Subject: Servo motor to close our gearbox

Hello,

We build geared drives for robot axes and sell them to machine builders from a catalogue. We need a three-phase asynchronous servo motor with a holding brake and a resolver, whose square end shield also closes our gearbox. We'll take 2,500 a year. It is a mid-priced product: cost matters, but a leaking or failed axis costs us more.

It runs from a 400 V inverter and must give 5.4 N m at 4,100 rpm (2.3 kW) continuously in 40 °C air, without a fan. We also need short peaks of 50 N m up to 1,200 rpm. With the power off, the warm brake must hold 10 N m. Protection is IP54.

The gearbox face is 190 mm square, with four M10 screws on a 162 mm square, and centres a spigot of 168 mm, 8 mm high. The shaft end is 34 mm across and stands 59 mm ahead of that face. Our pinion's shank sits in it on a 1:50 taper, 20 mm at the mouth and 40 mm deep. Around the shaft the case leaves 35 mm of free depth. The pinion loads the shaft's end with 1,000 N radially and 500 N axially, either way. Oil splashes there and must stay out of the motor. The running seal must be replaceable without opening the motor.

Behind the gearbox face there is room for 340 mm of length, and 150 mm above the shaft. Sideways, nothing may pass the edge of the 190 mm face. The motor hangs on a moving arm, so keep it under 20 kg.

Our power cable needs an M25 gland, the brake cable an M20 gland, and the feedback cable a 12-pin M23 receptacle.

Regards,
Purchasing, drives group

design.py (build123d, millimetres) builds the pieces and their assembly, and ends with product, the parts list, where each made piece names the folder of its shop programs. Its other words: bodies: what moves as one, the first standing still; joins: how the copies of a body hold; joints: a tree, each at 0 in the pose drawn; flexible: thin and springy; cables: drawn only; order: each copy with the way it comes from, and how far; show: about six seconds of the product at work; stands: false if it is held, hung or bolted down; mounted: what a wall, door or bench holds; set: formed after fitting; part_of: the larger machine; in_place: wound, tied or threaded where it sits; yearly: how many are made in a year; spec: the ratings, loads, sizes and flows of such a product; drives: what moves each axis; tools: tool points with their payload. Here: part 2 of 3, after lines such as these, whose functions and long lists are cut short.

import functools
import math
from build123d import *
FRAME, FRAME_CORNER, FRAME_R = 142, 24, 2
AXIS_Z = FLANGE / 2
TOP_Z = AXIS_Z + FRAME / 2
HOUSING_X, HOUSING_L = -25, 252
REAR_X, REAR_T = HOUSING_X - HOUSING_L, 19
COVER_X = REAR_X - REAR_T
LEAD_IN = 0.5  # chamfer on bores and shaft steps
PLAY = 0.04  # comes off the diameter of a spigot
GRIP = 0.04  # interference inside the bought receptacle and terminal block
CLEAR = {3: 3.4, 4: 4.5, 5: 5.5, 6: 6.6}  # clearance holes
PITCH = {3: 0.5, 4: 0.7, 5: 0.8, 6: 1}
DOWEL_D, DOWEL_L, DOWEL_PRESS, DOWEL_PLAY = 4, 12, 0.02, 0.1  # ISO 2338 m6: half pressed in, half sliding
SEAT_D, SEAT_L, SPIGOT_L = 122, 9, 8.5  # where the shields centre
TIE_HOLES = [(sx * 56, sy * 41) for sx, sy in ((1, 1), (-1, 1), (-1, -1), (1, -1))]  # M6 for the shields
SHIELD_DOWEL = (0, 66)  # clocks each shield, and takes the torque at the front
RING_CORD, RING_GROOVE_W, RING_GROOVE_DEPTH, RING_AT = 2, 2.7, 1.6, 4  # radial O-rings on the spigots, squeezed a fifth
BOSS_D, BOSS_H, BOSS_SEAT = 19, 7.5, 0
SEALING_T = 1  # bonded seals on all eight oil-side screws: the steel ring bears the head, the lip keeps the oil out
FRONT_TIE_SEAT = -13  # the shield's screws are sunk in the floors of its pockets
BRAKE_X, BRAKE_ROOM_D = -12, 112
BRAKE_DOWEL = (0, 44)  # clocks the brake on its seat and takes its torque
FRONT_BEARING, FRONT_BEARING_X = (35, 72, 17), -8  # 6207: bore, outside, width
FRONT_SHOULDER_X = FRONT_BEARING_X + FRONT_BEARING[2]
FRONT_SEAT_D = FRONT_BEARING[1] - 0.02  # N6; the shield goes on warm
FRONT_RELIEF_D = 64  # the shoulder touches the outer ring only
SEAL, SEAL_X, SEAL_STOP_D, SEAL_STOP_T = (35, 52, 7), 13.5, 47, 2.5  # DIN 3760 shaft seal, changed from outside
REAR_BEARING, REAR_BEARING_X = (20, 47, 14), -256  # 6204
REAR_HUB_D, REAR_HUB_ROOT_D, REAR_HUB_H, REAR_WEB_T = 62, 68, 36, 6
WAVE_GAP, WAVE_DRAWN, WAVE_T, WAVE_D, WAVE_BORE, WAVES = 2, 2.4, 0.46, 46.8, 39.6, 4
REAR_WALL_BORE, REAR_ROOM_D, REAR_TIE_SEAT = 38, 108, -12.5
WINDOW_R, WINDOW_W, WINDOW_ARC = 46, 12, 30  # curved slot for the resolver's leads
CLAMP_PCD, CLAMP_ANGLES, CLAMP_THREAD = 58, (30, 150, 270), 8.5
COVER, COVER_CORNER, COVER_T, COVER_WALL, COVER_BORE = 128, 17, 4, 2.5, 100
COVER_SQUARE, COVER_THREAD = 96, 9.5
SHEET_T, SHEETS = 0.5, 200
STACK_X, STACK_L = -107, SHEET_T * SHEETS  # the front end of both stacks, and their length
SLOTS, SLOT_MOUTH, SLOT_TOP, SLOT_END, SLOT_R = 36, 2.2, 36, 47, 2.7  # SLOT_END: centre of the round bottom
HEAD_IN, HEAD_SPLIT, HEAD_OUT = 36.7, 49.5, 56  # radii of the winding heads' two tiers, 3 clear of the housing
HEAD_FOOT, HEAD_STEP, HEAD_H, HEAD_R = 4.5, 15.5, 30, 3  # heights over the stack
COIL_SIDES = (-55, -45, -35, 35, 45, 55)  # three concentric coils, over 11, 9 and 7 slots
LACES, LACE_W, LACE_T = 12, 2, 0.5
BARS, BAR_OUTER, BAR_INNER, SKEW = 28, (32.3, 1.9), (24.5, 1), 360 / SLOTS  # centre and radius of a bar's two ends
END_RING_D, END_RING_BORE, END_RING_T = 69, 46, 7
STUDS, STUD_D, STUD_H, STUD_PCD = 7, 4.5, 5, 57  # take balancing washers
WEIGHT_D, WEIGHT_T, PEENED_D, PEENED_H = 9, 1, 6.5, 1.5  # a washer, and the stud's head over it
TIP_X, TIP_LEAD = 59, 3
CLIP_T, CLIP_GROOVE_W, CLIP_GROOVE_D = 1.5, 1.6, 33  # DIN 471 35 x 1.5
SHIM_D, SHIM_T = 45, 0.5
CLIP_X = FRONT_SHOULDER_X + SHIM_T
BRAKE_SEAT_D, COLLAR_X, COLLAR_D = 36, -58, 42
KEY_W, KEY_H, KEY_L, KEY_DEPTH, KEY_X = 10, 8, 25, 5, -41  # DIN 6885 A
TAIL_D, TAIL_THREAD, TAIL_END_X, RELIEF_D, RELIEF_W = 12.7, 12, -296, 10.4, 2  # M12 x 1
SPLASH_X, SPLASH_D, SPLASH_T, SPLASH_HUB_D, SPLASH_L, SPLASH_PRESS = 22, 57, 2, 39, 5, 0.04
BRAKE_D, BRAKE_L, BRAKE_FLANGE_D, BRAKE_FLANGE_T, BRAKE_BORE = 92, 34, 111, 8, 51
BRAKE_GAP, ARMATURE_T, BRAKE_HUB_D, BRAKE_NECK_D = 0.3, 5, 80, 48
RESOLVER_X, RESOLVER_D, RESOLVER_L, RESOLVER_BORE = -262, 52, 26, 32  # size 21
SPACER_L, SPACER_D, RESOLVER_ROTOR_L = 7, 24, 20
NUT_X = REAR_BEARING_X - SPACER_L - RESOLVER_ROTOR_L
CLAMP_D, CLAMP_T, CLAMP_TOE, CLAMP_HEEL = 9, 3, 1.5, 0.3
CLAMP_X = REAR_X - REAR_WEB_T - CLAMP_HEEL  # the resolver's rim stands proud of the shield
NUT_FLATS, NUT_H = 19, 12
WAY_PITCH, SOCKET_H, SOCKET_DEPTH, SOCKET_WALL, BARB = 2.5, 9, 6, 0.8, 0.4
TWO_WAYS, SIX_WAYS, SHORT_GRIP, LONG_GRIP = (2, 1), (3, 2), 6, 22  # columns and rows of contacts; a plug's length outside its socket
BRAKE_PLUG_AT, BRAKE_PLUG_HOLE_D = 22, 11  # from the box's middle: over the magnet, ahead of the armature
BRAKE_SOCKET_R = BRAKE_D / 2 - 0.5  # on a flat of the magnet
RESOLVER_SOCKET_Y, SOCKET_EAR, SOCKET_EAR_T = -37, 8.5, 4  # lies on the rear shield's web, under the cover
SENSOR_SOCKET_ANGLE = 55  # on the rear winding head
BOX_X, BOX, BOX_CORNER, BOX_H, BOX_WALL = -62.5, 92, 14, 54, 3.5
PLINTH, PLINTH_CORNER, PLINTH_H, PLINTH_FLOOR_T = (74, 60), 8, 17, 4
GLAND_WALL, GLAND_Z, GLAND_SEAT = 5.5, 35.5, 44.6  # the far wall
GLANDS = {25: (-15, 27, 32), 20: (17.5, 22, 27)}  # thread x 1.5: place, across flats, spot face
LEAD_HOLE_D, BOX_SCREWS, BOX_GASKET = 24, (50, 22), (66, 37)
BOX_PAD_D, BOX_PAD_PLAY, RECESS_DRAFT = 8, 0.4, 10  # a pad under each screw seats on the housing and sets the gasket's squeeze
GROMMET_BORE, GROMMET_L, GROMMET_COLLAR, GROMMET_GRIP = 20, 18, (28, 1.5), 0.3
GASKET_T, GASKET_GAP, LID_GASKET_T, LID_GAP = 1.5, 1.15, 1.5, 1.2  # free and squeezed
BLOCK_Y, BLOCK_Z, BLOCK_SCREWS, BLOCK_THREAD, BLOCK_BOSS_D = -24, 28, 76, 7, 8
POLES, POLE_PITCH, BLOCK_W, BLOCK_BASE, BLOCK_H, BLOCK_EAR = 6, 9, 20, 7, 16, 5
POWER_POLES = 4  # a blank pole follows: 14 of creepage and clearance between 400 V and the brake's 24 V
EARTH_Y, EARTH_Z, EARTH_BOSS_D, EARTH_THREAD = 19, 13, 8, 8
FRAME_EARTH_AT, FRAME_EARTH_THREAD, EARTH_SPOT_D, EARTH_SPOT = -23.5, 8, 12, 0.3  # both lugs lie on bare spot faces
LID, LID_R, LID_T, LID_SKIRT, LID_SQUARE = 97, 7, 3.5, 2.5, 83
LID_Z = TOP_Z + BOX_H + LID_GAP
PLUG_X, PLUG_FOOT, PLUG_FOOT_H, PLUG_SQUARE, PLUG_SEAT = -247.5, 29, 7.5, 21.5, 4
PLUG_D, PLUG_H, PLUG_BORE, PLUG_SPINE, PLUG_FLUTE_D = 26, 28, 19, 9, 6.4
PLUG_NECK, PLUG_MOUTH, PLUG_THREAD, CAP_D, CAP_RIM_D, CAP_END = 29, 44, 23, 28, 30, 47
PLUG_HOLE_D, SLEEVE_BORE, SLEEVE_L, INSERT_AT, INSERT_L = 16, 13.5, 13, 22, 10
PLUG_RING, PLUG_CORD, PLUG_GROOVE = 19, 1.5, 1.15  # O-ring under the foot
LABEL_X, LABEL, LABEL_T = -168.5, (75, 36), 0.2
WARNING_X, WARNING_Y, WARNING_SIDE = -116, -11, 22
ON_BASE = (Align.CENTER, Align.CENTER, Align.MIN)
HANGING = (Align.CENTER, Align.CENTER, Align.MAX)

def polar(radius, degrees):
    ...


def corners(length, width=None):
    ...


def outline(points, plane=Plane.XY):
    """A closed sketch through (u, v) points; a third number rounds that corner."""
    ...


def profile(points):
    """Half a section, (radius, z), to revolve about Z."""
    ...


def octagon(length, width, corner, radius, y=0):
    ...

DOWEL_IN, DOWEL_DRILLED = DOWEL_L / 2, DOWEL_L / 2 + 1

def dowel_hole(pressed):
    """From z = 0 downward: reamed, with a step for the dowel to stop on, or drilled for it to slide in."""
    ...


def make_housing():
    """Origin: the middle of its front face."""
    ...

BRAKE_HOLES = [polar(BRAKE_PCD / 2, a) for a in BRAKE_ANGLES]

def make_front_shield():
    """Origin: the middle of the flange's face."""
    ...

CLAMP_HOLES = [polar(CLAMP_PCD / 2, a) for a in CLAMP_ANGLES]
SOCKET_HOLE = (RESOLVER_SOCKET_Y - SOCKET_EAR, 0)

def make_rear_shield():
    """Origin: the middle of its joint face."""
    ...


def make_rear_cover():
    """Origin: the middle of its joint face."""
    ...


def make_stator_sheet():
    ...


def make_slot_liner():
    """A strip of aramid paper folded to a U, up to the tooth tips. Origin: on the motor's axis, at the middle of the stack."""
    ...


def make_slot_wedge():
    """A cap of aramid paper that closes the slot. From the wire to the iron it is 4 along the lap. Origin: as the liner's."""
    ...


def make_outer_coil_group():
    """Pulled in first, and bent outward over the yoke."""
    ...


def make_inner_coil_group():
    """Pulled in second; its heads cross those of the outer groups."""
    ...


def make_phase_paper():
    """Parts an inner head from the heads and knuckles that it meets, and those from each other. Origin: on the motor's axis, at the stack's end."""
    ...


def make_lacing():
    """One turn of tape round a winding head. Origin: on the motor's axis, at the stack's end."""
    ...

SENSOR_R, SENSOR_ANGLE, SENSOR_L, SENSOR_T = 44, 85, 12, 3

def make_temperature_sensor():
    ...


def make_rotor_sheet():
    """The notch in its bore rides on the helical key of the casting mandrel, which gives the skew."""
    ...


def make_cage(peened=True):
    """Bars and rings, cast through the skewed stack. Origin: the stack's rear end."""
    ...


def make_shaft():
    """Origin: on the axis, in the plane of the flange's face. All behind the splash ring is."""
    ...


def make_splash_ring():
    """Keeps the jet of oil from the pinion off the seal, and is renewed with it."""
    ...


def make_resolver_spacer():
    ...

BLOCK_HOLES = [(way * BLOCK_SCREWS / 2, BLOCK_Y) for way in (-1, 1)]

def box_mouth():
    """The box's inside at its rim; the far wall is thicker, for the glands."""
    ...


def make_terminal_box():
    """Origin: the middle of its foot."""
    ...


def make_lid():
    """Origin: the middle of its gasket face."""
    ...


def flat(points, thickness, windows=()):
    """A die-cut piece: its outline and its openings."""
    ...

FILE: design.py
def box_gasket_window():
    """Round the box's four pads, which locate it; the screws and all openings lie inside."""
    radius = BOX_PAD_D / 2 + BOX_PAD_PLAY
    return [(u, v, radius) for u, v in corners(*[pitch + 2 * radius for pitch in BOX_SCREWS])]


LID_GASKET_CUT = dict(points=octagon(BOX, BOX, BOX_CORNER + 0.7, 3), thickness=LID_GASKET_T, windows=[box_mouth()])
BOX_GASKET_CUT = dict(points=[(u, v, 3) for u, v in corners(*BOX_GASKET)], thickness=GASKET_T, windows=[box_gasket_window()])
LABEL_CUT = dict(points=[(u, v, 1.5) for u, v in corners(*LABEL)], thickness=LABEL_T)
WARNING_CUT = dict(points=[(*polar(WARNING_SIDE / math.sqrt(3), a), 1.2) for a in (90, 210, 330)], thickness=LABEL_T)


def make_lid_gasket():
    return flat(**LID_GASKET_CUT)


def make_box_gasket():
    return flat(**BOX_GASKET_CUT)


def make_rating_label():
    return flat(**LABEL_CUT)


def make_warning_label():
    return flat(**WARNING_CUT)


# ================================================================ bought parts
def tube(bore, outside, length):
    with BuildPart() as ring:
        Cylinder(outside / 2, length, align=ON_BASE)
        Hole(bore / 2)
    return ring.part


def make_cap_screw(size, length):
    """ISO 4762."""
    head, key = {3: (5.5, 2.5), 4: (7, 3), 5: (8.5, 4), 6: (10, 5)}[size]
    tip = 0.1 * size
    with BuildPart() as screw:
        revolve(profile([(0, -length), (size / 2 - tip, -length), (size / 2, tip - length), (size / 2, 0), (head / 2, 0), (head / 2, size - tip), (head / 2 - tip, size), (0, size)]), Axis.Z)
        with BuildSketch(Plane.XY.offset(size)):
            RegularPolygon(key / 2, 6, major_radius=False)
        extrude(amount=-0.55 * size, mode=Mode.SUBTRACT)
    return screw.part


def make_pan_screw(size, length):
    """ISO 7045."""
    head, high = {3: (5.6, 2.4), 4: (8, 3.1)}[size]
    tip = 0.12 * size
    with BuildPart() as screw:
        revolve(profile([(0, -length), (size / 2 - tip, -length), (size / 2, tip - length), (size / 2, 0), (head / 2, 0), (head / 2, high, 0.55 * high), (0, high)]), Axis.Z)
        with BuildSketch(Plane.XY.offset(high)):
            Rectangle(size, size / 4)
            Rectangle(size / 4, size)
        extrude(amount=-0.55 * high, mode=Mode.SUBTRACT)
    return screw.part


def make_lid_screw():
    """ISO 7380 M4 x 12."""
    with BuildPart() as screw:
        with BuildSketch(Plane.XZ):
            with BuildLine():
                Polyline((1.6, 2.2), (0, 2.2), (0, -12), (1.5, -12), (2, -11.5), (2, 0), (3.8, 0), (3.8, 0.4))
                RadiusArc((3.8, 0.4), (1.6, 2.2), -4.2)
            make_face()
        revolve(axis=Axis.Z)
        with BuildSketch(Plane.XY.offset(2.2)):
            RegularPolygon(1.25, 6, major_radius=False)
        extrude(amount=-1.4, mode=Mode.SUBTRACT)
    return screw.part


def make_tail_nut():
    """DIN 980 V M12 x 1: its pinched crown locks it against the shaft's reversals."""
    bore, r = TAIL_THREAD / 2, NUT_FLATS / 2
    with BuildPart() as nut:
        with BuildSketch():
            RegularPolygon(r, 6, major_radius=False)
        extrude(amount=NUT_H)
        revolve(profile([(bore, 0), (r - 0.2, 0), (r + 1.6, 1.1), (r + 1.6, NUT_H - 4), (r - 2, NUT_H), (bore, NUT_H)]), Axis.Z, mode=Mode.INTERSECT)
    return nut.part


def make_resolver_clamp():
    """A lever under its screw: the heel, on +X, stands on the shield and the toe on the resolver's rim."""
    with BuildPart() as clamp:
        with Locations((0, 0, -CLAMP_HEEL)):
            Cylinder(CLAMP_D / 2, CLAMP_HEEL + CLAMP_T, align=ON_BASE)
        with Locations((2.5, 0, 0)):
            Box(CLAMP_D, CLAMP_D, CLAMP_HEEL, align=(Align.MAX, Align.CENTER, Align.MAX), mode=Mode.SUBTRACT)
        with Locations((-3, 0, CLAMP_TOE)):
            Box(CLAMP_D, CLAMP_D, CLAMP_T, align=(Align.MAX, Align.CENTER, Align.MIN), mode=Mode.SUBTRACT)
        Hole(CLEAR[3] / 2)
    return clamp.part


def raceway(bore, outside):
    """Radius of the balls' circle, a ball's radius, and the radii of the two lands."""
    middle, ball = (bore + outside) / 4, 0.15 * (outside - bore)
    return middle, ball, middle - 0.62 * ball, middle + 0.62 * ball


def make_inner_ring(bore, outside, width):
    """The balls are drawn as one body with it."""
    middle, ball, land, _ = raceway(bore, outside)
    with BuildPart() as ring:
        revolve(profile([(bore / 2, 0, 0.6), (land, 0), (land, width), (bore / 2, width, 0.6)]), Axis.Z)
        with Locations((0, 0, width / 2)), PolarLocations(middle, 9):
            Sphere(ball)
    return ring.part


def make_outer_ring(bore, outside, width):
    """Both shields are drawn as one body with it."""
    middle, ball, inner, land = raceway(bore, outside)
    with BuildPart() as ring:
        revolve(profile([(inner + 0.1, 0.3), (land, 0.3), (land, 0), (outside / 2, 0, 0.6), (outside / 2, width, 0.6), (land, width), (land, width - 0.3), (inner + 0.1, width - 0.3),
                         (inner + 0.1, width - 1.2), (land, width - 1.2), (land, 1.2), (inner + 0.1, 1.2)]), Axis.Z)
        with Locations((0, 0, width / 2)):
            Torus(middle, ball + 0.02, mode=Mode.SUBTRACT)
    return ring.part


def make_dowel():
    """ISO 2338."""
    with BuildPart() as dowel:
        Cylinder(DOWEL_D / 2, DOWEL_L, align=ON_BASE)
        chamfer(dowel.edges().filter_by(GeomType.CIRCLE), 0.3)
    return dowel.part


def make_o_ring(bore, cord=RING_CORD):
    with BuildPart() as ring:
        Torus((bore + cord) / 2, cord / 2)
    return ring.part


def make_shaft_seal():
    """Its open side and lip face the oil, +Z."""
    shaft, seat, wide = SEAL[0] / 2, SEAL[1] / 2, SEAL[2]
    with BuildPart() as seal:
        revolve(profile([(shaft + 1, 0), (seat, 0), (seat, wide - 0.5), (seat - 0.5, wide), (seat - 2, wide), (seat - 2, 2), (shaft + 2.4, 2), (shaft + 2.4, wide - 1),
                         (shaft + 0.8, wide - 1), (shaft - 0.25, wide - 2), (shaft + 1, 2)]), Axis.Z)
    return seal.part


def make_circlip():
    """DIN 471 35 x 1.5, as it sits in its groove."""
    r = CLIP_GROOVE_D / 2
    with BuildPart() as clip:
        with BuildSketch():
            with Locations((0, -0.9)):
                Circle(r + 3)
            with Locations((-3.6, r + 2.4), (3.6, r + 2.4)):
                Circle(2.8)
            with Locations((-3.6, r + 2.6), (3.6, r + 2.6)):
                Circle(1.25, mode=Mode.SUBTRACT)
            Circle(r, mode=Mode.SUBTRACT)
            Rectangle(2.4, 2 * r, align=(Align.CENTER, Align.MIN), mode=Mode.SUBTRACT)
        extrude(amount=CLIP_T)
    return clip.part


def make_wave_spring():
    """It is 3.8 high when free, and gives 90 to 170 N over the tolerances of its gap; drawn a little into both seats."""
    rise, arc = (WAVE_DRAWN - WAVE_T) / 2, 180 // WAVES
    with BuildPart() as spring:
        for start in range(0, 360, arc):
            cuts = []
            for angle in range(start, start + arc + 1, arc // 5):
                z = rise * (1 - math.cos(math.radians(WAVES * angle)))
                cuts.append(outline([(WAVE_BORE / 2, z), (WAVE_D / 2, z), (WAVE_D / 2, z + WAVE_T), (WAVE_BORE / 2, z + WAVE_T)], Plane.XZ.rotated((0, 0, angle))))
            loft(cuts)
    return spring.part


def make_key():
    with BuildPart() as key:
        with BuildSketch():
            SlotOverall(KEY_L, KEY_W)
        extrude(amount=KEY_H)
    return key.part


def make_brake_magnet():
    """Yoke, magnets and potted coil. Origin: its flange's face, which seats on the shield; the pilot holds the bearing's outer ring through a shim."""
    pilot, reach, r = (FRONT_SEAT_D - PLAY) / 2, FRONT_BEARING_X - SHIM_T - BRAKE_X, BRAKE_D / 2
    with BuildPart() as magnet:
        revolve(profile([(BRAKE_BORE / 2, 0), (FRONT_RELIEF_D / 2, 0), (FRONT_RELIEF_D / 2, reach), (pilot - LEAD_IN, reach), (pilot, reach - LEAD_IN), (pilot, 0),
                         (BRAKE_FLANGE_D / 2 - LEAD_IN, 0), (BRAKE_FLANGE_D / 2, -LEAD_IN), (BRAKE_FLANGE_D / 2, -BRAKE_FLANGE_T), (r, -BRAKE_FLANGE_T), (r, -BRAKE_L),
                         (r - 5, -BRAKE_L), (r - 5, 1 - BRAKE_L), (BRAKE_BORE / 2 + 7, 1 - BRAKE_L), (BRAKE_BORE / 2 + 7, -BRAKE_L), (BRAKE_BORE / 2, -BRAKE_L)]), Axis.Z)
        with Locations(*BRAKE_HOLES):
            Hole(2.5)
        with Locations(BRAKE_DOWEL):
            add(dowel_hole(pressed=False), mode=Mode.SUBTRACT)
        with Locations((0, BRAKE_SOCKET_R, BOX_X + BRAKE_PLUG_AT - BRAKE_X)):
            Box(BRAKE_D, 1, socket_size(TWO_WAYS)[1] + 1, align=(Align.CENTER, Align.MIN, Align.CENTER), mode=Mode.SUBTRACT)
    return magnet.part


def make_brake_armature():
    """Plate, ring spring and keyed hub, drawn released. A shim between the hub's neck and the bearing's inner ring sets the gap."""
    bore, neck, face, end = BRAKE_SEAT_D / 2, BRAKE_NECK_D / 2, -BRAKE_L - BRAKE_GAP, COLLAR_X - BRAKE_X
    back, reach = face - ARMATURE_T, FRONT_BEARING_X - SHIM_T - BRAKE_X
    with BuildPart() as armature:
        revolve(profile([(bore, reach), (neck - 1.5, reach), (neck - 1.5, 0), (neck, -1.5), (neck, back - 0.7), (neck + 8, back - 0.7), (neck + 8, back), (neck + 2, back), (neck + 2, face),
                         (BRAKE_D / 2, face), (BRAKE_D / 2, back), (BRAKE_HUB_D / 2 - 2, back), (BRAKE_HUB_D / 2 - 2, back - 0.7), (BRAKE_HUB_D / 2, back - 0.7),
                         (BRAKE_HUB_D / 2, end + 2), (neck + 4, end + 2), (neck + 2, end), (bore + 1, end), (bore, end + 1)]), Axis.Z)
        with Locations((0, 0, end + 2)), PolarLocations(BRAKE_HUB_D / 2 - 5, 3):
            Cylinder(3, 1.5, align=HANGING)
        Box(KEY_W, bore + KEY_H - KEY_DEPTH + 0.3, -3 * end, align=(Align.CENTER, Align.MIN, Align.CENTER), mode=Mode.SUBTRACT)
    return armature.part


def make_resolver_stator():
    """Origin: its front face. The clamps reach into the groove."""
    r, rim = (RESOLVER_D - 0.02) / 2, CLAMP_X - RESOLVER_X
    with BuildPart() as stator:
        revolve(profile([(RESOLVER_BORE / 2, 0), (r - LEAD_IN, 0), (r, -LEAD_IN), (r, rim), (r - 2, rim), (r - 2, rim - 2), (r - 0.5, rim - 2), (r - 0.5, -RESOLVER_L),
                         (r - 4, -RESOLVER_L), (r - 4, 1 - RESOLVER_L), (RESOLVER_BORE / 2, 1 - RESOLVER_L)]), Axis.Z)
    return stator.part


def make_resolver_rotor():
    """Rotary transformer and wound pole on one sleeve."""
    r, end = RESOLVER_BORE / 2 - 0.4, RESOLVER_ROTOR_L
    with BuildPart() as rotor:
        revolve(profile([(TAIL_D / 2, 0), (r - 5, 0), (r - 5, 1), (r, 1), (r, 7), (r - 3, 7), (r - 3, 11), (r, 11), (r, end - 3), (r - 3, end - 3), (r - 3, end - 1),
                         (r - 5, end - 1), (r - 5, end), (TAIL_D / 2, end)]), Axis.Z)
    return rotor.part


def make_receptacle_flange():
    with BuildPart() as flange:
        with BuildSketch():
            RectangleRounded(PLUG_FOOT, PLUG_FOOT, 3)
        extrude(amount=PLUG_FOOT_H)
        fillet(flange.edges().group_by(Axis.Z)[-1], 0.6)
        with Locations((0, 0, PLUG_FOOT_H)):
            CounterBoreHole(PLUG_HOLE_D / 2, PLUG_BORE / 2 + 1.5, 4)
            with Locations(*corners(PLUG_SQUARE)):
                Hole(CLEAR[3] / 2)
        # The screws' seats are open to the corners
        with BuildSketch(Plane.XY.offset(PLUG_SEAT)):
            with Locations(*corners(PLUG_SQUARE + PLUG_FLUTE_D)):
                RectangleRounded(2 * PLUG_FLUTE_D, 2 * PLUG_FLUTE_D, PLUG_FLUTE_D / 2)
        extrude(amount=PLUG_FOOT_H, mode=Mode.SUBTRACT)
        add(tube(PLUG_RING - 0.6, PLUG_RING + 2 * PLUG_CORD + 0.6, PLUG_GROOVE), mode=Mode.SUBTRACT)
    return flange.part


def mitred(radius, spine, start, end):
    """An upright and a level round, each with a flat spine, that meet in a mitre at the height of the receptacle's axis."""
    with BuildSketch() as section:
        Circle(radius)
        if spine:
            Rectangle(spine, radius + 0.3, align=(Align.CENTER, Align.MAX))
    mitre = Plane((0, 0, PLUG_H), z_dir=(0, 1, 1))
    with BuildPart() as elbow:
        extrude(section.sketch.moved(Pos(0, 0, PLUG_H - end)), end + 2 * radius)
        split(bisect_by=mitre, keep=Keep.BOTTOM)
        mirror(about=mitre)
        split(bisect_by=Plane.XY.offset(start))
    return elbow.part


def make_receptacle_elbow():
    """Turns in its flange. Its mouth, M23 x 1, points along +Y. Four flutes let the screws' heads and a straight key pass."""
    mouth = Location((0, PLUG_NECK, PLUG_H), (-90, 0, 0))
    with BuildPart() as elbow:
        add(mitred(PLUG_D / 2, PLUG_SPINE, PLUG_FOOT_H, PLUG_NECK))
        with Locations((0, 0, PLUG_FOOT_H)):
            Cylinder((PLUG_BORE + GRIP) / 2 + 1.5, 4, align=HANGING)
        with Locations(mouth):
            Cylinder(PLUG_THREAD / 2, PLUG_MOUTH - PLUG_NECK, align=ON_BASE)
        add(mitred(PLUG_BORE / 2, 0, 0, PLUG_MOUTH), mode=Mode.SUBTRACT)
        for u, v in corners(PLUG_SQUARE):
            with Locations((u, v, PLUG_FOOT_H)):
                Cylinder(PLUG_FLUTE_D / 2, PLUG_H / 2 - 3 if v > 0 else 2 * PLUG_H, align=ON_BASE, mode=Mode.SUBTRACT)
    return elbow.part


def make_receptacle_insert():
    """Twelve pins, which point along +Z."""
    with BuildPart() as insert:
        Cylinder((PLUG_BORE + GRIP) / 2, INSERT_L, align=ON_BASE)
        with Locations((0, 0, INSERT_L)):
            for radius, count in ((6.5, 9), (2.5, 3)):
                with PolarLocations(radius, count):
                    Cylinder(0.5, 7, align=ON_BASE)
    return insert.part


def make_receptacle_cap():
    length, bore = CAP_END - PLUG_NECK, (PLUG_THREAD - GRIP) / 2
    with BuildPart() as cap:
        revolve(profile([(bore, 0), (PLUG_D / 2, 0), (CAP_D / 2 + 0.5, length - 3), (CAP_RIM_D / 2, length - 3), (CAP_RIM_D / 2, length, 0.8), (0, length),
                         (0, PLUG_MOUTH - PLUG_NECK), (bore, PLUG_MOUTH - PLUG_NECK)]), Axis.Z)
        with Locations((0, 0, length - 3)), PolarLocations(CAP_RIM_D / 2 + 0.2, 30):
            Cylinder(0.6, 3, align=ON_BASE, mode=Mode.SUBTRACT)
    return cap.part


def contacts(ways):
    columns, rows = ways
    return [((c - (columns - 1) / 2) * WAY_PITCH, (r - (rows - 1) / 2) * WAY_PITCH) for c in range(columns) for r in range(rows)]


def plug_nose(ways, play=0):
    """The outline that plug and socket share; one cut corner keys it."""
    a, b = (ways[0] * WAY_PITCH + 0.5) / 2 + play, (ways[1] * WAY_PITCH + 1) / 2 + play
    return [(-a, -b), (a - 1, -b), (a, 1 - b), (a, b), (-a, b)]


def socket_size(ways):
    return [2 * (half + SOCKET_WALL) for half in plug_nose(ways, 0.05)[3]]


def make_socket(ways, ear=False):
    """Origin: the middle of its base. The plug's barb drops into a window of the wall on +Y."""
    wide, thick = socket_size(ways)
    with BuildPart() as socket:
        Box(wide, thick, SOCKET_H, align=ON_BASE)
        extrude(outline(plug_nose(ways, 0.05), Plane.XY.offset(SOCKET_H - SOCKET_DEPTH)), SOCKET_DEPTH, mode=Mode.SUBTRACT)
        with Locations((0, thick / 2, SOCKET_H - SOCKET_DEPTH / 2 + 0.05)):
            Box(WAY_PITCH, 2 * SOCKET_WALL + 0.1, 2, align=HANGING, mode=Mode.SUBTRACT)
        if ear:
            with BuildSketch(Plane.XZ.offset(thick / 2)):
                with Locations((-wide / 2, SOCKET_H / 2)):
                    Rectangle(SOCKET_EAR - wide / 2, 6.4, align=(Align.MAX, Align.CENTER))
                with Locations((-SOCKET_EAR, SOCKET_H / 2)):
                    Circle(3.2)
                    Circle(CLEAR[3] / 2, mode=Mode.SUBTRACT)
            extrude(amount=-SOCKET_EAR_T)
    return socket.part


def make_plug(ways, grip):
    """Origin: as its socket's."""
    (a, b), tip, catch = plug_nose(ways)[3], SOCKET_H - SOCKET_DEPTH, SOCKET_H - SOCKET_DEPTH / 2
    with BuildPart() as plug:
        extrude(outline(plug_nose(ways), Plane.XY.offset(tip)), SOCKET_DEPTH)
        chamfer(plug.edges().group_by(Axis.Z)[0], 0.3)
        with Locations((0, 0, SOCKET_H)):
            Box(2 * a + 1, 2 * b + 1, grip, align=ON_BASE)
        extrude(outline([(b, catch - 1.8), (b + BARB, catch - 0.3), (b + BARB, catch), (b, catch)], Plane.YZ), 1, both=True)
    return plug.part


GLAND_THREAD_L = 6


def make_gland(thread):
    """With its blanking plug, as delivered. The thread points to -Z."""
    flats = GLANDS[thread][1]
    with BuildPart() as gland:
        for z, high in ((0, 4), (8, 7)):
            with BuildSketch(Plane.XY.offset(z)):
                RegularPolygon(flats / 2, 6, major_radius=False)
            extrude(amount=high)
        revolve(profile([(thread / 2 - 3, -GLAND_THREAD_L), (thread / 2, -GLAND_THREAD_L), (thread / 2, 15), (flats / 2 - 0.5, 15), (flats / 2 - 0.5, 21, 4),
                         (thread / 2 - 5, 21), (thread / 2 - 5, 19), (0, 19), (0, 16), (thread / 2 - 3, 16)]), Axis.Z)
        with Locations((0, 0, 16)):
            Cylinder(thread / 2 - 3, 16, align=HANGING, mode=Mode.SUBTRACT)
    return gland.part


TERMINAL_L, TERMINAL_H, TERMINAL_PEG = 17, 4, 4
POLE_X = [(k + (k >= POWER_POLES) - POLES / 2) * POLE_PITCH for k in range(POLES)]


def make_terminal_block():
    with BuildPart() as block:
        Box((POLES + 1) * POLE_PITCH + 2, BLOCK_W, BLOCK_H, align=ON_BASE)
        with BuildSketch():
            SlotCenterToCenter(BLOCK_SCREWS, 7)
        extrude(amount=BLOCK_EAR)
        with Locations(*[(x, 0, BLOCK_BASE) for x in POLE_X]):
            Box(POLE_PITCH - 2, BLOCK_W, BLOCK_H, align=ON_BASE, mode=Mode.SUBTRACT)
            Hole(TERMINAL_PEG / 2, TERMINAL_PEG)
        with GridLocations(BLOCK_SCREWS, 0, 2, 1):
            Hole(CLEAR[3] / 2)
    return block.part


def make_terminal():
    """A brass bar with a clamping screw for the motor's lead and one for the supply's."""
    with BuildPart() as terminal:
        Box(POLE_PITCH - 2, TERMINAL_L, TERMINAL_H, align=ON_BASE)
        Cylinder((TERMINAL_PEG + GRIP) / 2, TERMINAL_PEG, align=HANGING)
        with Locations((0, -4.5, TERMINAL_H), (0, 4.5, TERMINAL_H)):
            Cylinder(2.8, 2.4, align=ON_BASE)
            with Locations((0, 0, 1.4)):
                Box(6, 0.8, 1, align=ON_BASE, mode=Mode.SUBTRACT)
    return terminal.part


def make_lead_grommet():
    """Lines the opening from the box into the housing. Origin: under its collar."""
    bore, r, (collar, thick) = GROMMET_BORE / 2, (LEAD_HOLE_D + GROMMET_GRIP) / 2, GROMMET_COLLAR
    with BuildPart() as grommet:
        revolve(profile([(bore, thick, 1), (bore, -GROMMET_L, 0.8), (r, -GROMMET_L, 0.8), (r, 0), (collar / 2, 0), (collar / 2, thick, 1)]), Axis.Z)
    return grommet.part


EARTH_LUG_T, EARTH_LUG_L, EARTH_WASHER_T = 0.8, 14, 0.5


def make_earth_lug():
    with BuildPart() as lug:
        with BuildSketch():
            Circle(4)
            Rectangle(EARTH_LUG_L, 4, align=(Align.MAX, Align.CENTER))
            Circle(2.15, mode=Mode.SUBTRACT)
        extrude(amount=EARTH_LUG_T)
        with Locations(Location((-EARTH_LUG_L, 0, 1.9), (0, 90, 0))):
            Cylinder(1.8, 7, align=ON_BASE)
    return lug.part


BENT_LUG_AT, BENT_LUG_H = 6.5, 11


def make_frame_earth_lug():
    """Its barrel stands upright, on +X."""
    with BuildPart() as lug:
        with BuildSketch():
            Circle(4)
            Rectangle(BENT_LUG_AT - 1, 3, align=(Align.MIN, Align.CENTER))
            Circle(2.15, mode=Mode.SUBTRACT)
        extrude(amount=EARTH_LUG_T)
        with Locations((BENT_LUG_AT - 1, 0, 0)):
            Box(EARTH_LUG_T - 0.05, 3, BENT_LUG_H - 5, align=(Align.MAX, Align.CENTER, Align.MIN))
        with Locations((BENT_LUG_AT, 0, BENT_LUG_H)):
            Cylinder(1.8, 7, align=HANGING)
    return lug.part


# ================================================================ assembly
def on_axis(x, u=0, v=0, turn=0, backward=False):
    """Own Z along the shaft at x, (u, v) off its axis; backward points Z to the rear."""
    return Plane((x, u, AXIS_Z + v), x_dir=(0, 1, 0), z_dir=(1, 0, 0)).location * Rot(0, 0, turn) * Rot(180 * backward, 0, 0)


def in_box(u, v, z):
    return Pos(BOX_X + u, v, TOP_Z + z)


STACK_REAR_X, STACK_MID_X = STACK_X - STACK_L, STACK_X - STACK_L / 2
SLOT_ANGLES = [(k + 0.5) * 360 / SLOTS for k in range(SLOTS)]
OUTER_ANGLES, INNER_ANGLES = (30, 150, 270), (90, 210, 330)  # opposite groups make one phase
LACE_ANGLES = [10 + k * 360 / LACES for k in range(LACES)]
TO_FAR_SIDE = Rot(-90, 0, 0)
FRONT_HEAD_X, REAR_HEAD_X = STACK_X + HEAD_H, STACK_REAR_X - HEAD_H
OUTER_TIER, INNER_TIER = (HEAD_SPLIT + HEAD_OUT) / 2, (HEAD_IN + HEAD_SPLIT) / 2
WEB_X = REAR_X - REAR_WEB_T
EARTH_SEATS = (0, EARTH_Y, EARTH_Z), (FRAME_EARTH_AT, 0, -EARTH_SPOT)  # in the box, and in the housing
BRAKE_SOCKET = Pos(BOX_X + BRAKE_PLUG_AT, 0, AXIS_Z + BRAKE_SOCKET_R) * Rot(0, 0, 90)
SENSOR_SOCKET = on_axis(REAR_HEAD_X, *polar(INNER_TIER, SENSOR_SOCKET_ANGLE), SENSOR_SOCKET_ANGLE + 90, backward=True)
RESOLVER_SOCKET = Pos(WEB_X - socket_size(SIX_WAYS)[1] / 2, RESOLVER_SOCKET_Y, AXIS_Z - SOCKET_H / 2) * Rot(0, 0, 90)

if __name__ == "__main__":
    stator_sheet, rotor_sheet, liner, wedge, lacing = make_stator_sheet(), make_rotor_sheet(), make_slot_liner(), make_slot_wedge(), make_lacing()
    outer_group, inner_group, shield_ring, terminal = make_outer_coil_group(), make_inner_coil_group(), make_o_ring(SEAT_D - 2 * RING_GROOVE_DEPTH), make_terminal()
    shield_screw, brake_screw, box_screw, plug_screw = make_cap_screw(6, 35), make_cap_screw(5, 20), make_cap_screw(5, 12), make_cap_screw(3, 10)
    cover_screw, lid_screw, small_screw = make_pan_screw(4, 12), make_lid_screw(), make_pan_screw(3, 10)
    clamp, brake_ring, tie_ring = make_resolver_clamp(), tube(5.2, 10, SEALING_T), tube(6.2, 11, SEALING_T)
    dowel, shim, paper, weight = make_dowel(), tube(FRONT_BEARING[0] + 0.1, SHIM_D, SHIM_T), make_phase_paper(), tube(STUD_D + 0.1, WEIGHT_D, WEIGHT_T)
    small_socket, earth_washer, earth_screw = make_socket(TWO_WAYS), tube(4.3, 9, EARTH_WASHER_T), make_pan_screw(4, 8)
    assembly = Compound(children=[
        on_axis(HOUSING_X) * make_housing(),  # Housing-1
        on_axis(0) * make_front_shield(),  # Front shield-1
        on_axis(REAR_X) * make_rear_shield(),  # Rear shield-1
        on_axis(COVER_X) * make_rear_cover(),  # Rear cover-1
        *[on_axis(x - DOWEL_IN, *at) * dowel for x, at in ((HOUSING_X, SHIELD_DOWEL), (REAR_X, SHIELD_DOWEL), (BRAKE_X, BRAKE_DOWEL))],  # Dowel
        on_axis(HOUSING_X - RING_AT) * shield_ring,  # Shield O-ring-1
        on_axis(REAR_X + RING_AT) * shield_ring,  # Shield O-ring-2
        on_axis(COVER_X + RING_AT) * make_o_ring(REAR_ROOM_D - 2 * RING_GROOVE_DEPTH),  # Cover O-ring-1
        *[on_axis(FRONT_TIE_SEAT, u, v) * tie_ring for u, v in TIE_HOLES],  # Shield sealing ring
        *[on_axis(FRONT_TIE_SEAT + SEALING_T, u, v) * shield_screw for u, v in TIE_HOLES],  # Shield screw
        *[on_axis(REAR_X + REAR_TIE_SEAT, u, v, backward=True) * shield_screw for u, v in TIE_HOLES],  # Shield screw
        *[on_axis(COVER_X - COVER_T, u, v, backward=True) * cover_screw for u, v in corners(COVER_SQUARE)],  # Cover screw
        *[on_axis(STACK_REAR_X + k * SHEET_T, turn=SLOT_ANGLES[0]) * stator_sheet for k in range(SHEETS)],  # Stator sheet
        *[on_axis(STACK_MID_X, turn=a) * liner for a in SLOT_ANGLES],  # Slot liner
        *[on_axis(STACK_MID_X, turn=a) * wedge for a in SLOT_ANGLES],  # Slot wedge
        *[on_axis(STACK_MID_X, turn=a) * outer_group for a in OUTER_ANGLES],  # Outer coil group
        *[on_axis(STACK_MID_X, turn=a) * inner_group for a in INNER_ANGLES],  # Inner coil group
        *[on_axis(x, turn=a, backward=x < STACK_X) * paper for x in (STACK_X, STACK_REAR_X) for a in INNER_ANGLES],  # Phase paper
        *[on_axis(x, turn=a, backward=x < STACK_X) * lacing for x in (STACK_X, STACK_REAR_X) for a in LACE_ANGLES],  # Lacing
        on_axis(REAR_HEAD_X, turn=SENSOR_ANGLE - 90) * Pos(0, SENSOR_R, 0) * make_temperature_sensor(),  # Temperature sensor-1
        SENSOR_SOCKET * small_socket,  # Sensor socket-1
        SENSOR_SOCKET * make_plug(TWO_WAYS, SHORT_GRIP),  # Sensor plug-1
        on_axis(0) * make_shaft(),  # Shaft-1
        *[on_axis(STACK_REAR_X + k * SHEET_T, turn=SKEW * (k + 0.5) / SHEETS) * rotor_sheet for k in range(SHEETS)],  # Rotor sheet
        on_axis(STACK_REAR_X) * make_cage(),  # Cage-1
        *[on_axis(x, STUD_PCD / 2) * weight for x in (STACK_X + END_RING_T, STACK_REAR_X - END_RING_T - WEIGHT_T)],  # Balancing washer
        on_axis(SPLASH_X) * make_splash_ring(),  # Splash ring-1
        on_axis(SEAL_X) * make_shaft_seal(),  # Shaft seal-1
        on_axis(FRONT_SHOULDER_X) * shim,  # Shim-1
        on_axis(FRONT_BEARING_X - SHIM_T) * shim,  # Shim-2
        on_axis(FRONT_BEARING_X - SHIM_T) * tube(FRONT_RELIEF_D, FRONT_BEARING[1] - 0.2, SHIM_T),  # Outer ring shim-1
        on_axis(CLIP_X) * make_circlip(),  # Circlip-1
        on_axis(FRONT_BEARING_X) * make_inner_ring(*FRONT_BEARING),  # Front bearing inner ring-1
        on_axis(FRONT_BEARING_X) * make_outer_ring(*FRONT_BEARING),  # Front bearing outer ring-1
        on_axis(REAR_BEARING_X) * make_inner_ring(*REAR_BEARING),  # Rear bearing inner ring-1
        on_axis(REAR_BEARING_X) * make_outer_ring(*REAR_BEARING),  # Rear bearing outer ring-1
        on_axis(REAR_BEARING_X - (WAVE_GAP + WAVE_DRAWN) / 2) * make_wave_spring(),  # Wave spring-1
        Pos(KEY_X, 0, AXIS_Z + BRAKE_SEAT_D / 2 - KEY_DEPTH) * make_key(),  # Key-1
        on_axis(BRAKE_X) * make_brake_magnet(),  # Brake magnet-1
        on_axis(BRAKE_X) * make_brake_armature(),  # Brake armature-1
        BRAKE_SOCKET * small_socket,  # Brake socket-1
        BRAKE_SOCKET * make_plug(TWO_WAYS, LONG_GRIP),  # Brake plug-1
        *[on_axis(BOSS_SEAT, u, v) * brake_ring for u, v in BRAKE_HOLES],  # Brake sealing ring
        *[on_axis(BOSS_SEAT + SEALING_T, u, v) * brake_screw for u, v in BRAKE_HOLES],  # Brake screw
        on_axis(REAR_BEARING_X - SPACER_L) * make_resolver_spacer(),  # Resolver spacer-1
        on_axis(NUT_X) * make_resolver_rotor(),  # Resolver rotor-1
        on_axis(RESOLVER_X) * make_resolver_stator(),  # Resolver stator-1
        on_axis(NUT_X, backward=True) * make_tail_nut(),  # Tail nut-1
        *[on_axis(CLAMP_X, u, v, a, backward=True) * clamp for (u, v), a in zip(CLAMP_HOLES, CLAMP_ANGLES)],  # Resolver clamp
        *[on_axis(CLAMP_X - CLAMP_T, u, v, backward=True) * small_screw for u, v in CLAMP_HOLES],  # Clamp screw
        RESOLVER_SOCKET * make_socket(SIX_WAYS, ear=True),  # Resolver socket-1

        RESOLVER_SOCKET * make_plug(SIX_WAYS, SHORT_GRIP),  # Resolver plug-1
        on_axis(WEB_X - SOCKET_EAR_T, *SOCKET_HOLE, backward=True) * small_screw,  # Socket screw-1
        in_box(0, 0, (GASKET_GAP - GASKET_T) / 2) * make_box_gasket(),  # Box gasket-1
        in_box(0, 0, 0) * make_terminal_box(),  # Terminal box-1
        *[in_box(u, v, PLINTH_FLOOR_T) * box_screw for u, v in corners(*BOX_SCREWS)],  # Box screw
        in_box(0, 0, PLINTH_FLOOR_T) * make_lead_grommet(),  # Lead grommet-1
        in_box(0, BLOCK_Y, BLOCK_Z) * make_terminal_block(),  # Terminal block-1
        *[in_box(x, BLOCK_Y, BLOCK_Z + BLOCK_BASE) * terminal for x in POLE_X],  # Terminal
        *[in_box(u, v, BLOCK_Z + BLOCK_EAR) * small_screw for u, v in BLOCK_HOLES],  # Block screw
        in_box(0, EARTH_Y, EARTH_Z) * make_earth_lug(),  # Earth lug-1
        in_box(FRAME_EARTH_AT, 0, -EARTH_SPOT) * make_frame_earth_lug(),  # Frame earth lug-1
        *[in_box(u, v, z + EARTH_LUG_T) * earth_washer for u, v, z in EARTH_SEATS],  # Earth washer
        *[in_box(u, v, z + EARTH_LUG_T + EARTH_WASHER_T) * earth_screw for u, v, z in EARTH_SEATS],  # Earth screw
        in_box(GLANDS[25][0], GLAND_SEAT, GLAND_Z) * TO_FAR_SIDE * make_gland(25),  # Power gland-1
        in_box(GLANDS[20][0], GLAND_SEAT, GLAND_Z) * TO_FAR_SIDE * make_gland(20),  # Brake gland-1
        Pos(BOX_X, 0, LID_Z - LID_GASKET_T) * make_lid_gasket(),  # Lid gasket-1
        Pos(BOX_X, 0, LID_Z) * make_lid(),  # Lid-1
        *[Pos(BOX_X + u, v, LID_Z + LID_T) * lid_screw for u, v in corners(LID_SQUARE)],  # Lid screw
        Pos(PLUG_X, 0, TOP_Z - SLEEVE_L) * tube(SLEEVE_BORE, PLUG_HOLE_D + GROMMET_GRIP, SLEEVE_L),  # Lead sleeve-1
        Pos(PLUG_X, 0, TOP_Z + PLUG_GROOVE / 2) * make_o_ring(PLUG_RING, PLUG_CORD),  # Receptacle O-ring-1
        Pos(PLUG_X, 0, TOP_Z) * make_receptacle_flange(),  # Receptacle flange-1
        *[Pos(PLUG_X + u, v, TOP_Z + PLUG_SEAT) * plug_screw for u, v in corners(PLUG_SQUARE)],  # Receptacle screw
        Pos(PLUG_X, 0, TOP_Z) * make_receptacle_elbow(),  # Receptacle elbow-1
        Pos(PLUG_X, INSERT_AT, TOP_Z + PLUG_H) * TO_FAR_SIDE * make_receptacle_insert(),  # Receptacle insert-1
        Pos(PLUG_X, PLUG_NECK, TOP_Z + PLUG_H) * TO_FAR_SIDE * make_receptacle_cap(),  # Receptacle cap-1
        Pos(LABEL_X, 0, TOP_Z) * make_rating_label(),  # Rating label-1
        Pos(WARNING_X, WARNING_Y, TOP_Z) * make_warning_label(),  # Warning label-1
    ])


# ================================================================ product
def copies(name, count, first=1):
    return [f"{name}-{k}" for k in range(first, first + count)]


def thread(male, size, pitch, start, end):
    return {"male": male, "d": size, "pitch": pitch, "from": list(start), "to": list(end)}


def put(names, way, travel):
    return {"put": [names] if isinstance(names, str) else names, "from": way, "travel": travel}


def lead(d, colour, *points):
    """A wire on the frame through (x, y, height over the axis, direction) points."""
    return {"d": d, "finish": f"{colour} plastic", "through": [["frame", [x, y, AXIS_Z + z], way] for x, y, z, way in points]}


FRONT, REAR, UP, DOWN, FAR, NEAR = [1, 0, 0], [-1, 0, 0], [0, 0, 1], [0, 0, -1], [0, 1, 0], [0, -1, 0]
STATOR_SHEETS, ROTOR_SHEETS = copies("Stator sheet", SHEETS), copies("Rotor sheet", SHEETS)
LINERS, WEDGES, LACINGS = copies("Slot liner", SLOTS), copies("Slot wedge", SLOTS), copies("Lacing", 2 * LACES)
PAPERS, WEIGHTS = copies("Phase paper", 6), copies("Balancing washer", 2)
OUTER_GROUPS, INNER_GROUPS, TERMINALS = copies("Outer coil group", 3), copies("Inner coil group", 3), copies("Terminal", POLES)
BRAKE = "permanent magnet holding brake 24 V 0.75 A 15 N m"
FRONT_BALL_BEARING = "ball bearing 6207-2Z C3, 35 x 72 x 17, high-temperature polyurea grease"
REAR_BALL_BEARING = "ball bearing 6204-2Z C3, 20 x 47 x 14, high-temperature polyurea grease"
RESOLVER = "brushless resolver size 21, 2-pole, 7 V 4 kHz"
RECEPTACLE = "M23 angled receptacle, 12 pins, turnable, with dust cap"
BLOCK = "terminal block, 4 + 2 poles with a blank pole between, 630 V 30 A"
CONNECTOR = "keyed latching {}, {} ways, 2.5 pitch, 3 A, 155 C"
WIRE = "enamelled copper wire 0.8 mm, grade 2, class H, wound in place"
BLACK = "#1c1c1c paint"
TERMINAL_Y, TERMINAL_Z = BLOCK_Y - TERMINAL_L / 2, FRAME / 2 + BLOCK_Z + BLOCK_BASE + TERMINAL_H / 2
LEAD_BEND, LINK_D = 7.25, 1.6
PIN_Z = FRAME / 2 + PLUG_H


def coil_in_slot(angle):
    return next(name for name, middle in zip(OUTER_GROUPS + INNER_GROUPS, OUTER_ANGLES + INNER_ANGLES) if (angle - middle + 180) % 360 - 180 in COIL_SIDES)


def under_block(pole, aside=0):
    """The motor's leads pass under the block and turn up into its near screws; the far screws face the glands, and take the supply."""
    x, low = BOX_X + POLE_X[pole] + aside, TERMINAL_Z - 2 * LEAD_BEND
    return [(x, BLOCK_Y + 2, low, NEAR), (x, TERMINAL_Y, low, NEAR), (x, TERMINAL_Y - LEAD_BEND, low + LEAD_BEND, UP), (x, TERMINAL_Y, TERMINAL_Z, FAR)]


def to_terminal(d, colour, pole, x, y, *start):
    """A lead that rises through the opening under the box at (x, y) from its middle, to one pole of the block."""
    return lead(d, colour, *start, (BOX_X + x, y, FRAME / 2 - 6, UP), (BOX_X + x, y, FRAME / 2 + 7, UP), *under_block(pole))


def to_pins(d, colour, x, y, pin, *start):
    """A lead that rises through the receptacle's foot at (x, y) from its middle, to the back of the insert."""
    return lead(d, colour, *start, (PLUG_X + x, y, FRAME / 2 - SLEEVE_L, UP), (PLUG_X + x, y, PIN_Z + pin - 12, UP), (PLUG_X + x, y + 12, PIN_Z + pin, FAR), (PLUG_X + x, INSERT_AT, PIN_Z + pin, FAR))


def round_head(lift, start, end):
    """Points over the front winding head, from one (radius, angle) to another."""
    steps = math.ceil(abs(end[1] - start[1]) / 20)
    places = [[a + (b - a) * k / steps for a, b in zip(start, end)] for k in range(steps + 1)]
    return [(FRONT_HEAD_X + (lift if k else LINK_D / 2), *polar(radius, angle), [0, *polar(math.copysign(1, end[1] - start[1]), angle + 90)]) for k, (radius, angle) in enumerate(places)]


def link(start, end):
    """A sleeved wire that is laced to the front winding head."""
    *run, (_, *last) = round_head(LINK_D + 0.2, start, end)
    return lead(LINK_D, "#e3d49a", *run, (FRONT_HEAD_X + LINK_D / 2, *last))


def phase_lead(colour, pole, y, group, leaves=None):
    """From the first turn of an outer group, round the head to the angle where it leaves it, and up into the box."""
    start = group + COIL_SIDES[-1]
    if leaves is None:
        return to_terminal(2.4, colour, pole, -2, y, (FRONT_HEAD_X, *polar(OUTER_TIER, start), FRONT))
    return to_terminal(2.4, colour, pole, -2, y, *round_head(4, (OUTER_TIER, start), (OUTER_TIER - 3, leaves)))


def on_contact(socket, contact, z):
    """The (x, y, height over the axis) of a socket's contact, at z along it."""
    x, y, height = (socket * Pos(*contact, z)).position
    return x, y, height - AXIS_Z


def brake_lead(colour, pole, contact):
    return lead(1.6, colour, (*on_contact(BRAKE_SOCKET, contact, SOCKET_H + LONG_GRIP), UP), *under_block(pole))


def resolver_leads(colour, contact, k):
    """From the resolver to its socket; and from the plug through the shield's slot to the receptacle."""
    x, y, base = on_contact(RESOLVER_SOCKET, contact, 0)
    angle, across = 215 - 2 * contact[0], 2 * k - 5
    return [lead(1.2, colour, (x, *polar(RESOLVER_D / 2 - 0.5, angle), [0, *polar(1, angle)]), (x, y, base - 5, UP), (x, y, base, UP)),
            to_pins(1.2, colour, -3, across, -across, (x, y, base + SOCKET_H + SHORT_GRIP, UP), (x, *polar(5 - y, 130), [0, *polar(1, 40)]), (x, across - 6, WINDOW_R, FAR),
                    (x + 6, across, WINDOW_R, FRONT), (PLUG_X - 15, across, WINDOW_R, FRONT))]


def sensor_leads(colour, contact, y):
    """From the sensor to its socket; and from the plug to the receptacle."""
    x, u, v = on_contact(SENSOR_SOCKET, contact, SOCKET_H + SHORT_GRIP)
    radius, wide = INNER_TIER + contact[0], socket_size(TWO_WAYS)[0]
    ends = SENSOR_ANGLE - math.degrees(SENSOR_L / 2 / SENSOR_R), SENSOR_SOCKET_ANGLE + math.degrees(wide / 2 / INNER_TIER)
    return [lead(1.2, colour, *[(REAR_HEAD_X - SENSOR_T / 2, *polar(radius, a), [0, *polar(1, a - 90)]) for a in ends]),
            to_pins(1.2, colour, 3, y, -y, (x, u, v, REAR), (x - 7, u - 7, v + 2, NEAR), (PLUG_X - 3, y + 2, v + 6, FRONT))]


RESOLVER_WIRES = ("red", "black", "yellow", "blue", "white", "orange")  # sine, cosine and excitation pairs

product = {
    "name": "Asynchronous servo motor, size 14, 5.4 N m at 4100 rpm, with brake and resolver",
    "yearly": 2500,
    "pieces": {
        "Housing": {"folder": "housing", "material": "aluminium 6063-T6", "finish": BLACK},
        "Front shield": {"folder": "front_shield", "material": "aluminium A356", "finish": "aluminium"},
        "Rear shield": {"folder": "rear_shield", "material": "aluminium A356", "finish": BLACK},
        "Rear cover": {"folder": "rear_cover", "material": "aluminium A380", "finish": BLACK},
        "Terminal box": {"folder": "terminal_box", "material": "aluminium A380", "finish": BLACK},
        "Lid": {"folder": "lid", "material": "aluminium A380", "finish": BLACK},
        "Shaft": {"folder": "shaft", "material": "steel C45", "finish": "steel", "threads": [thread(True, TAIL_THREAD, 1, (0, 0, TAIL_END_X), (0, 0, NUT_X))]},
        "Splash ring": {"folder": "splash_ring", "material": "free-cutting steel 11SMnPb30", "finish": "zinc steel"},
        "Resolver spacer": {"folder": "resolver_spacer", "material": "stainless steel 303", "finish": "stainless steel"},
        "Stator sheet": {"folder": "stator_sheet", "material": "electrical steel M400-50A", "finish": "steel"},  # annealed strip, with an insulating bonding varnish on both sides
        "Rotor sheet": {"folder": "rotor_sheet", "material": "electrical steel M400-50A", "finish": "steel"},  # the same strip, out of the stator's bore in the same die
        "Cage": {"folder": "cage", "material": "aluminium 1050", "finish": "aluminium", "set": True},  # 99.5% pure, for its conductivity
        "Box gasket": {"folder": "box_gasket", "material": "rubber FKM", "finish": "black rubber"},
        "Lid gasket": {"folder": "lid_gasket", "material": "rubber EPDM", "finish": "black rubber"},  # self-adhesive
        "Rating label": {"folder": "rating_label", "material": "PET", "finish": "#e6e2d2 plastic"},
        "Warning label": {"folder": "warning_label", "material": "PET", "finish": "#ead6c4 plastic"},
        # Only wire, paper and tape are bought: the maker winds the coils on formers, pulls them in, tucks in the paper, and laces each head with one running tape
        "Outer coil group": {"bought": WIRE, "material": "copper", "finish": "copper", "grams": 270},
        "Inner coil group": {"bought": WIRE.replace("wound in place", "second tier, wound in place"), "material": "copper", "finish": "copper", "grams": 255},
        "Slot liner": {"bought": "aramid paper 0.25 mm, class H, folded to slot liners", "material": "card", "finish": "#efe9d8 plastic", "flexible": True, "grams": 0.8},
        "Slot wedge": {"bought": "aramid paper 0.38 mm, class H, folded to slot caps", "material": "card", "finish": "#efe9d8 plastic", "flexible": True, "grams": 0.4},
        "Phase paper": {"bought": "aramid paper 0.25 mm, class H, cut and folded in place", "material": "card", "finish": "#efe9d8 plastic", "flexible": True, "grams": 0.8},
        "Lacing": {"bought": "polyester lacing tape 2 mm", "material": "fabric", "finish": "#e3d49a fabric", "grams": 0.1},
        "Temperature sensor": {"bought": "temperature sensor KTY83-110, sleeved", "material": "glass", "finish": "white plastic", "grams": 1},
        # Both bearings run hot: steel shields, and a grease for -40 to 160 C
        "Front bearing inner ring": {"bought": FRONT_BALL_BEARING, "material": "bearing steel 100Cr6", "finish": "steel", "grams": 145},
        "Front bearing outer ring": {"bought": FRONT_BALL_BEARING, "material": "bearing steel 100Cr6", "finish": "steel", "grams": 145},
        "Rear bearing inner ring": {"bought": REAR_BALL_BEARING, "material": "bearing steel 100Cr6", "finish": "steel", "grams": 50},
        "Rear bearing outer ring": {"bought": REAR_BALL_BEARING, "material": "bearing steel 100Cr6", "finish": "steel", "grams": 56},
        "Wave spring": {"bought": "wave spring for a 47 mm bearing bore, 46.8 x 39.6 x 0.46, 130 N at its working height", "material": "spring steel", "finish": "blackened steel", "flexible": True, "grams": 1.8},
        "Circlip": {"bought": "circlip DIN 471 35 x 1.5", "material": "spring steel", "finish": "blackened steel", "flexible": True, "grams": 4},
        "Shim": {"bought": "shim ring DIN 988 35 x 45 x 0.5", "material": "steel DC01", "finish": "steel", "grams": 2.5},
        "Outer ring shim": {"bought": "shim ring for a 72 mm bearing bore, 64 x 71.8 x 0.5", "material": "steel DC01", "finish": "steel", "grams": 3.3},
        "Balancing washer": {"bought": "steel washer 4.6 x 9 x 1", "material": "steel DC01", "finish": "zinc steel", "grams": 0.4},
        "Dowel": {"bought": "ISO2338 4x12"},
        "Key": {"bought": "parallel key DIN 6885 A 10 x 8 x 25", "material": "steel C45", "finish": "steel", "grams": 14},
        "Shaft seal": {"bought": "radial shaft seal DIN 3760 A 35 x 52 x 7 FKM", "material": "rubber FKM", "finish": "black rubber", "grams": 14},
        # The housing runs at up to 120 C, so all rubber on it is FKM or silicone
        "Shield O-ring": {"bought": "O-ring 115 x 2 FKM, stretched 3% in its groove", "material": "rubber FKM", "finish": "black rubber", "grams": 2.1},
        "Cover O-ring": {"bought": "O-ring 102 x 2 FKM, stretched 3% in its groove", "material": "rubber FKM", "finish": "black rubber", "grams": 1.9},
        "Receptacle O-ring": {"bought": "ORING 19x1.5", "material": "rubber FKM"},
        "Brake magnet": {"bought": BRAKE, "material": "mild steel S235", "finish": "zinc steel", "grams": 1000,
                         "threads": [thread(False, 5, PITCH[5], (u, v, 0), (u, v, -BRAKE_FLANGE_T)) for u, v in BRAKE_HOLES]},
        "Brake armature": {"bought": BRAKE, "material": "mild steel S235", "finish": "blackened steel", "grams": 500},
        "Brake socket": {"bought": BRAKE, "material": "PPS-GF40", "finish": "white plastic", "grams": 0.5},
        **{f"{unit} {half}": {"bought": CONNECTOR.format(kind, ways), "material": "PPS-GF40", "finish": "white plastic", "grams": grams}
           for unit, half, kind, ways, grams in (("Brake", "plug", "plug with a long grip", 2, 1.2), ("Sensor", "socket", "socket", 2, 0.5), ("Sensor", "plug", "plug", 2, 0.5),
                                                 ("Resolver", "socket", "socket with a screw ear", 6, 1.2), ("Resolver", "plug", "plug", 6, 1.2))},
        "Resolver stator": {"bought": RESOLVER, "material": "stainless steel 304", "finish": "aluminium", "grams": 170},
        "Resolver rotor": {"bought": RESOLVER, "material": "stainless steel 304", "finish": "copper", "grams": 70},
        "Receptacle flange": {"bought": RECEPTACLE, "material": "zinc", "finish": BLACK, "grams": 20},
        "Receptacle elbow": {"bought": RECEPTACLE, "material": "zinc", "finish": BLACK, "grams": 70},
        "Receptacle insert": {"bought": RECEPTACLE, "material": "PBT-GF30 V0", "finish": "grey plastic", "grams": 8},
        "Receptacle cap": {"bought": RECEPTACLE, "material": "HDPE", "finish": "#1c1c1c plastic", "grams": 3},
        "Terminal block": {"bought": BLOCK, "material": "PA6-GF30 V0", "finish": "#c9c3ae plastic", "grams": 14},
        "Terminal": {"bought": BLOCK, "material": "brass C260", "finish": "brass", "grams": 5},
        "Lead grommet": {"bought": "silicone cable bushing with collar, for a 24 mm hole, 180 C", "material": "silicone", "finish": "black rubber", "grams": 4},
        "Lead sleeve": {"bought": "silicone cable sleeve for a 16 mm hole, 180 C", "material": "silicone", "finish": "black rubber", "grams": 1},
        "Earth lug": {"bought": "crimp ring lug DIN 46234 4-2.5 for the protective earth", "material": "copper", "finish": "tin", "grams": 1},
        "Frame earth lug": {"bought": "crimp ring lug 4-2.5, bent 90 degrees, for the protective earth", "material": "copper", "finish": "tin", "grams": 1},
        **{name: {"bought": f"cable gland M{size} x 1.5, EMC, IP68, with O-ring and blanking plug", "material": "brass C360", "finish": "nickel", "grams": grams,
                  "threads": [thread(True, size, 1.5, (0, 0, 0), (0, 0, -GLAND_THREAD_L))]} for name, size, grams in (("Power gland", 25, 55), ("Brake gland", 20, 35))},
        # All screws but the earth's and the lid's go in with threadlocker, which the joins leave out
        "Shield screw": {"bought": "ISO4762 M6x35"},
        "Brake screw": {"bought": "ISO4762 M5x20"},
        "Shield sealing ring": {"bought": "bonded seal for M6, 11 x 1, steel ring with FKM lip", "material": "steel C45", "finish": "zinc steel", "grams": 0.4},
        "Brake sealing ring": {"bought": "bonded seal for M5, 10 x 1, steel ring with FKM lip", "material": "steel C45", "finish": "zinc steel", "grams": 0.4},
        "Box screw": {"bought": "ISO4762 M5x12"},
        "Receptacle screw": {"bought": "ISO4762 M3x10", "finish": "blackened steel"},
        "Cover screw": {"bought": "ISO7045 M4x12", "finish": BLACK},
        "Lid screw": {"bought": "ISO7380 M4x12", "finish": "zinc steel"},
        "Earth washer": {"bought": "DIN137 M4"},
        "Earth screw": {"bought": "ISO7045 M4x8"},
        "Block screw": {"bought": "ISO7045 M3x10"},
        "Clamp screw": {"bought": "ISO7045 M3x10"},
        "Socket screw": {"bought": "ISO7045 M3x10"},
        "Resolver clamp": {"bought": "synchro clamp for a size 21 resolver, for an M3 screw", "material": "stainless steel 303", "finish": "stainless steel", "grams": 1.2},
        "Tail nut": {"bought": "all-metal lock nut DIN 980 V M12 x 1", "material": "bolt steel 23MnB4", "finish": "zinc steel", "grams": 17,
                     "threads": [thread(False, TAIL_THREAD, 1, (0, 0, 0), (0, 0, NUT_H))]},
    },
    "bodies": {
        "frame": ["Housing-1"],
        "rotor": ["Shaft-1", *ROTOR_SHEETS, "Cage-1", *WEIGHTS, "Splash ring-1", "Shim-1", "Shim-2", "Circlip-1", "Front bearing inner ring-1", "Rear bearing inner ring-1", "Key-1",
                  "Brake armature-1", "Resolver spacer-1", "Resolver rotor-1", "Tail nut-1"],
    },
    "joins": [
        *[[sheet, "Housing-1", "press"] for sheet in STATOR_SHEETS],  # shrunk, with the housing at 150 C
        *[[a, b, "glue"] for a, b in zip(STATOR_SHEETS, STATOR_SHEETS[1:])],  # bonding varnish
        *[[sheet, "Shaft-1", "press"] for sheet in ROTOR_SHEETS],  # shrunk, with the core still hot from its die
        *[[strip, coil_in_slot(a), "glue"] for strips in (LINERS, WEDGES) for strip, a in zip(strips, SLOT_ANGLES)],  # impregnating varnish
        *[[liner, STATOR_SHEETS[0], "glue"] for liner in LINERS],
        *[[lacing, coil_in_slot(a + 5), "tie"] for lacing, a in zip(LACINGS, 2 * LACE_ANGLES)],
        *[[paper, group, "glue"] for paper, group in zip(PAPERS, 2 * OUTER_GROUPS)],
        *[[part, INNER_GROUPS[0], "glue"] for part in ("Temperature sensor-1", "Sensor socket-1")],
        *[["Cage-1", weight, "stake"] for weight in WEIGHTS],
        ["Brake socket-1", "Brake magnet-1", "glue"],  # potted with the coil
        *[[f"{unit} plug-1", f"{unit} socket-1", "snap"] for unit in ("Brake", "Sensor", "Resolver")],
        *[[dowel, part, "press"] for dowel, part in zip(copies("Dowel", 3), ("Housing-1", "Housing-1", "Front shield-1"))],
        *[["Cage-1", sheet, "overmould"] for sheet in ROTOR_SHEETS],
        # The block and the receptacle come whole, held by barbs and a snap ring; the elbow can be turned against friction
        *[[terminal, "Terminal block-1", "press"] for terminal in TERMINALS],
        *[[part, "Receptacle elbow-1", "press"] for part in ("Receptacle flange-1", "Receptacle insert-1", "Receptacle cap-1")],
        ["Splash ring-1", "Shaft-1", "press"],
        ["Front bearing inner ring-1", "Shaft-1", "press"],  # goes on warm, so as not to score the seal's track
        ["Front bearing outer ring-1", "Front shield-1", "press"],
        ["Rear bearing inner ring-1", "Shaft-1", "press"],
        ["Shaft seal-1", "Front shield-1", "press"],
        ["Lead grommet-1", "Housing-1", "press"],
        ["Lead sleeve-1", "Housing-1", "press"],
        ["Lid gasket-1", "Lid-1", "glue"],
        ["Rating label-1", "Housing-1", "glue"],
        ["Warning label-1", "Housing-1", "glue"],
    ],
    "joints": [{"name": "shaft", "type": "hinge", "on": "frame", "moves": "rotor", "at": [0, 0, AXIS_Z], "axis": FRONT}],
    # The peak is there up to 1400 rpm, where the inverter can raise the flux by a fifth; above that the voltage limits it, to 24 N m at 4100 rpm.
    "drives": [{"joint": "shaft", "by": [STATOR_SHEETS[SHEETS // 2], "Cage-1"], "rated": 5.4, "peak": 60, "speed": 4100 * 6, "brake": True}],
    "tools": [{"on": "Shaft-1", "at": [TIP_X, 0, AXIS_Z], "payload_kg": 0.5}],  # the gearbox's pinion
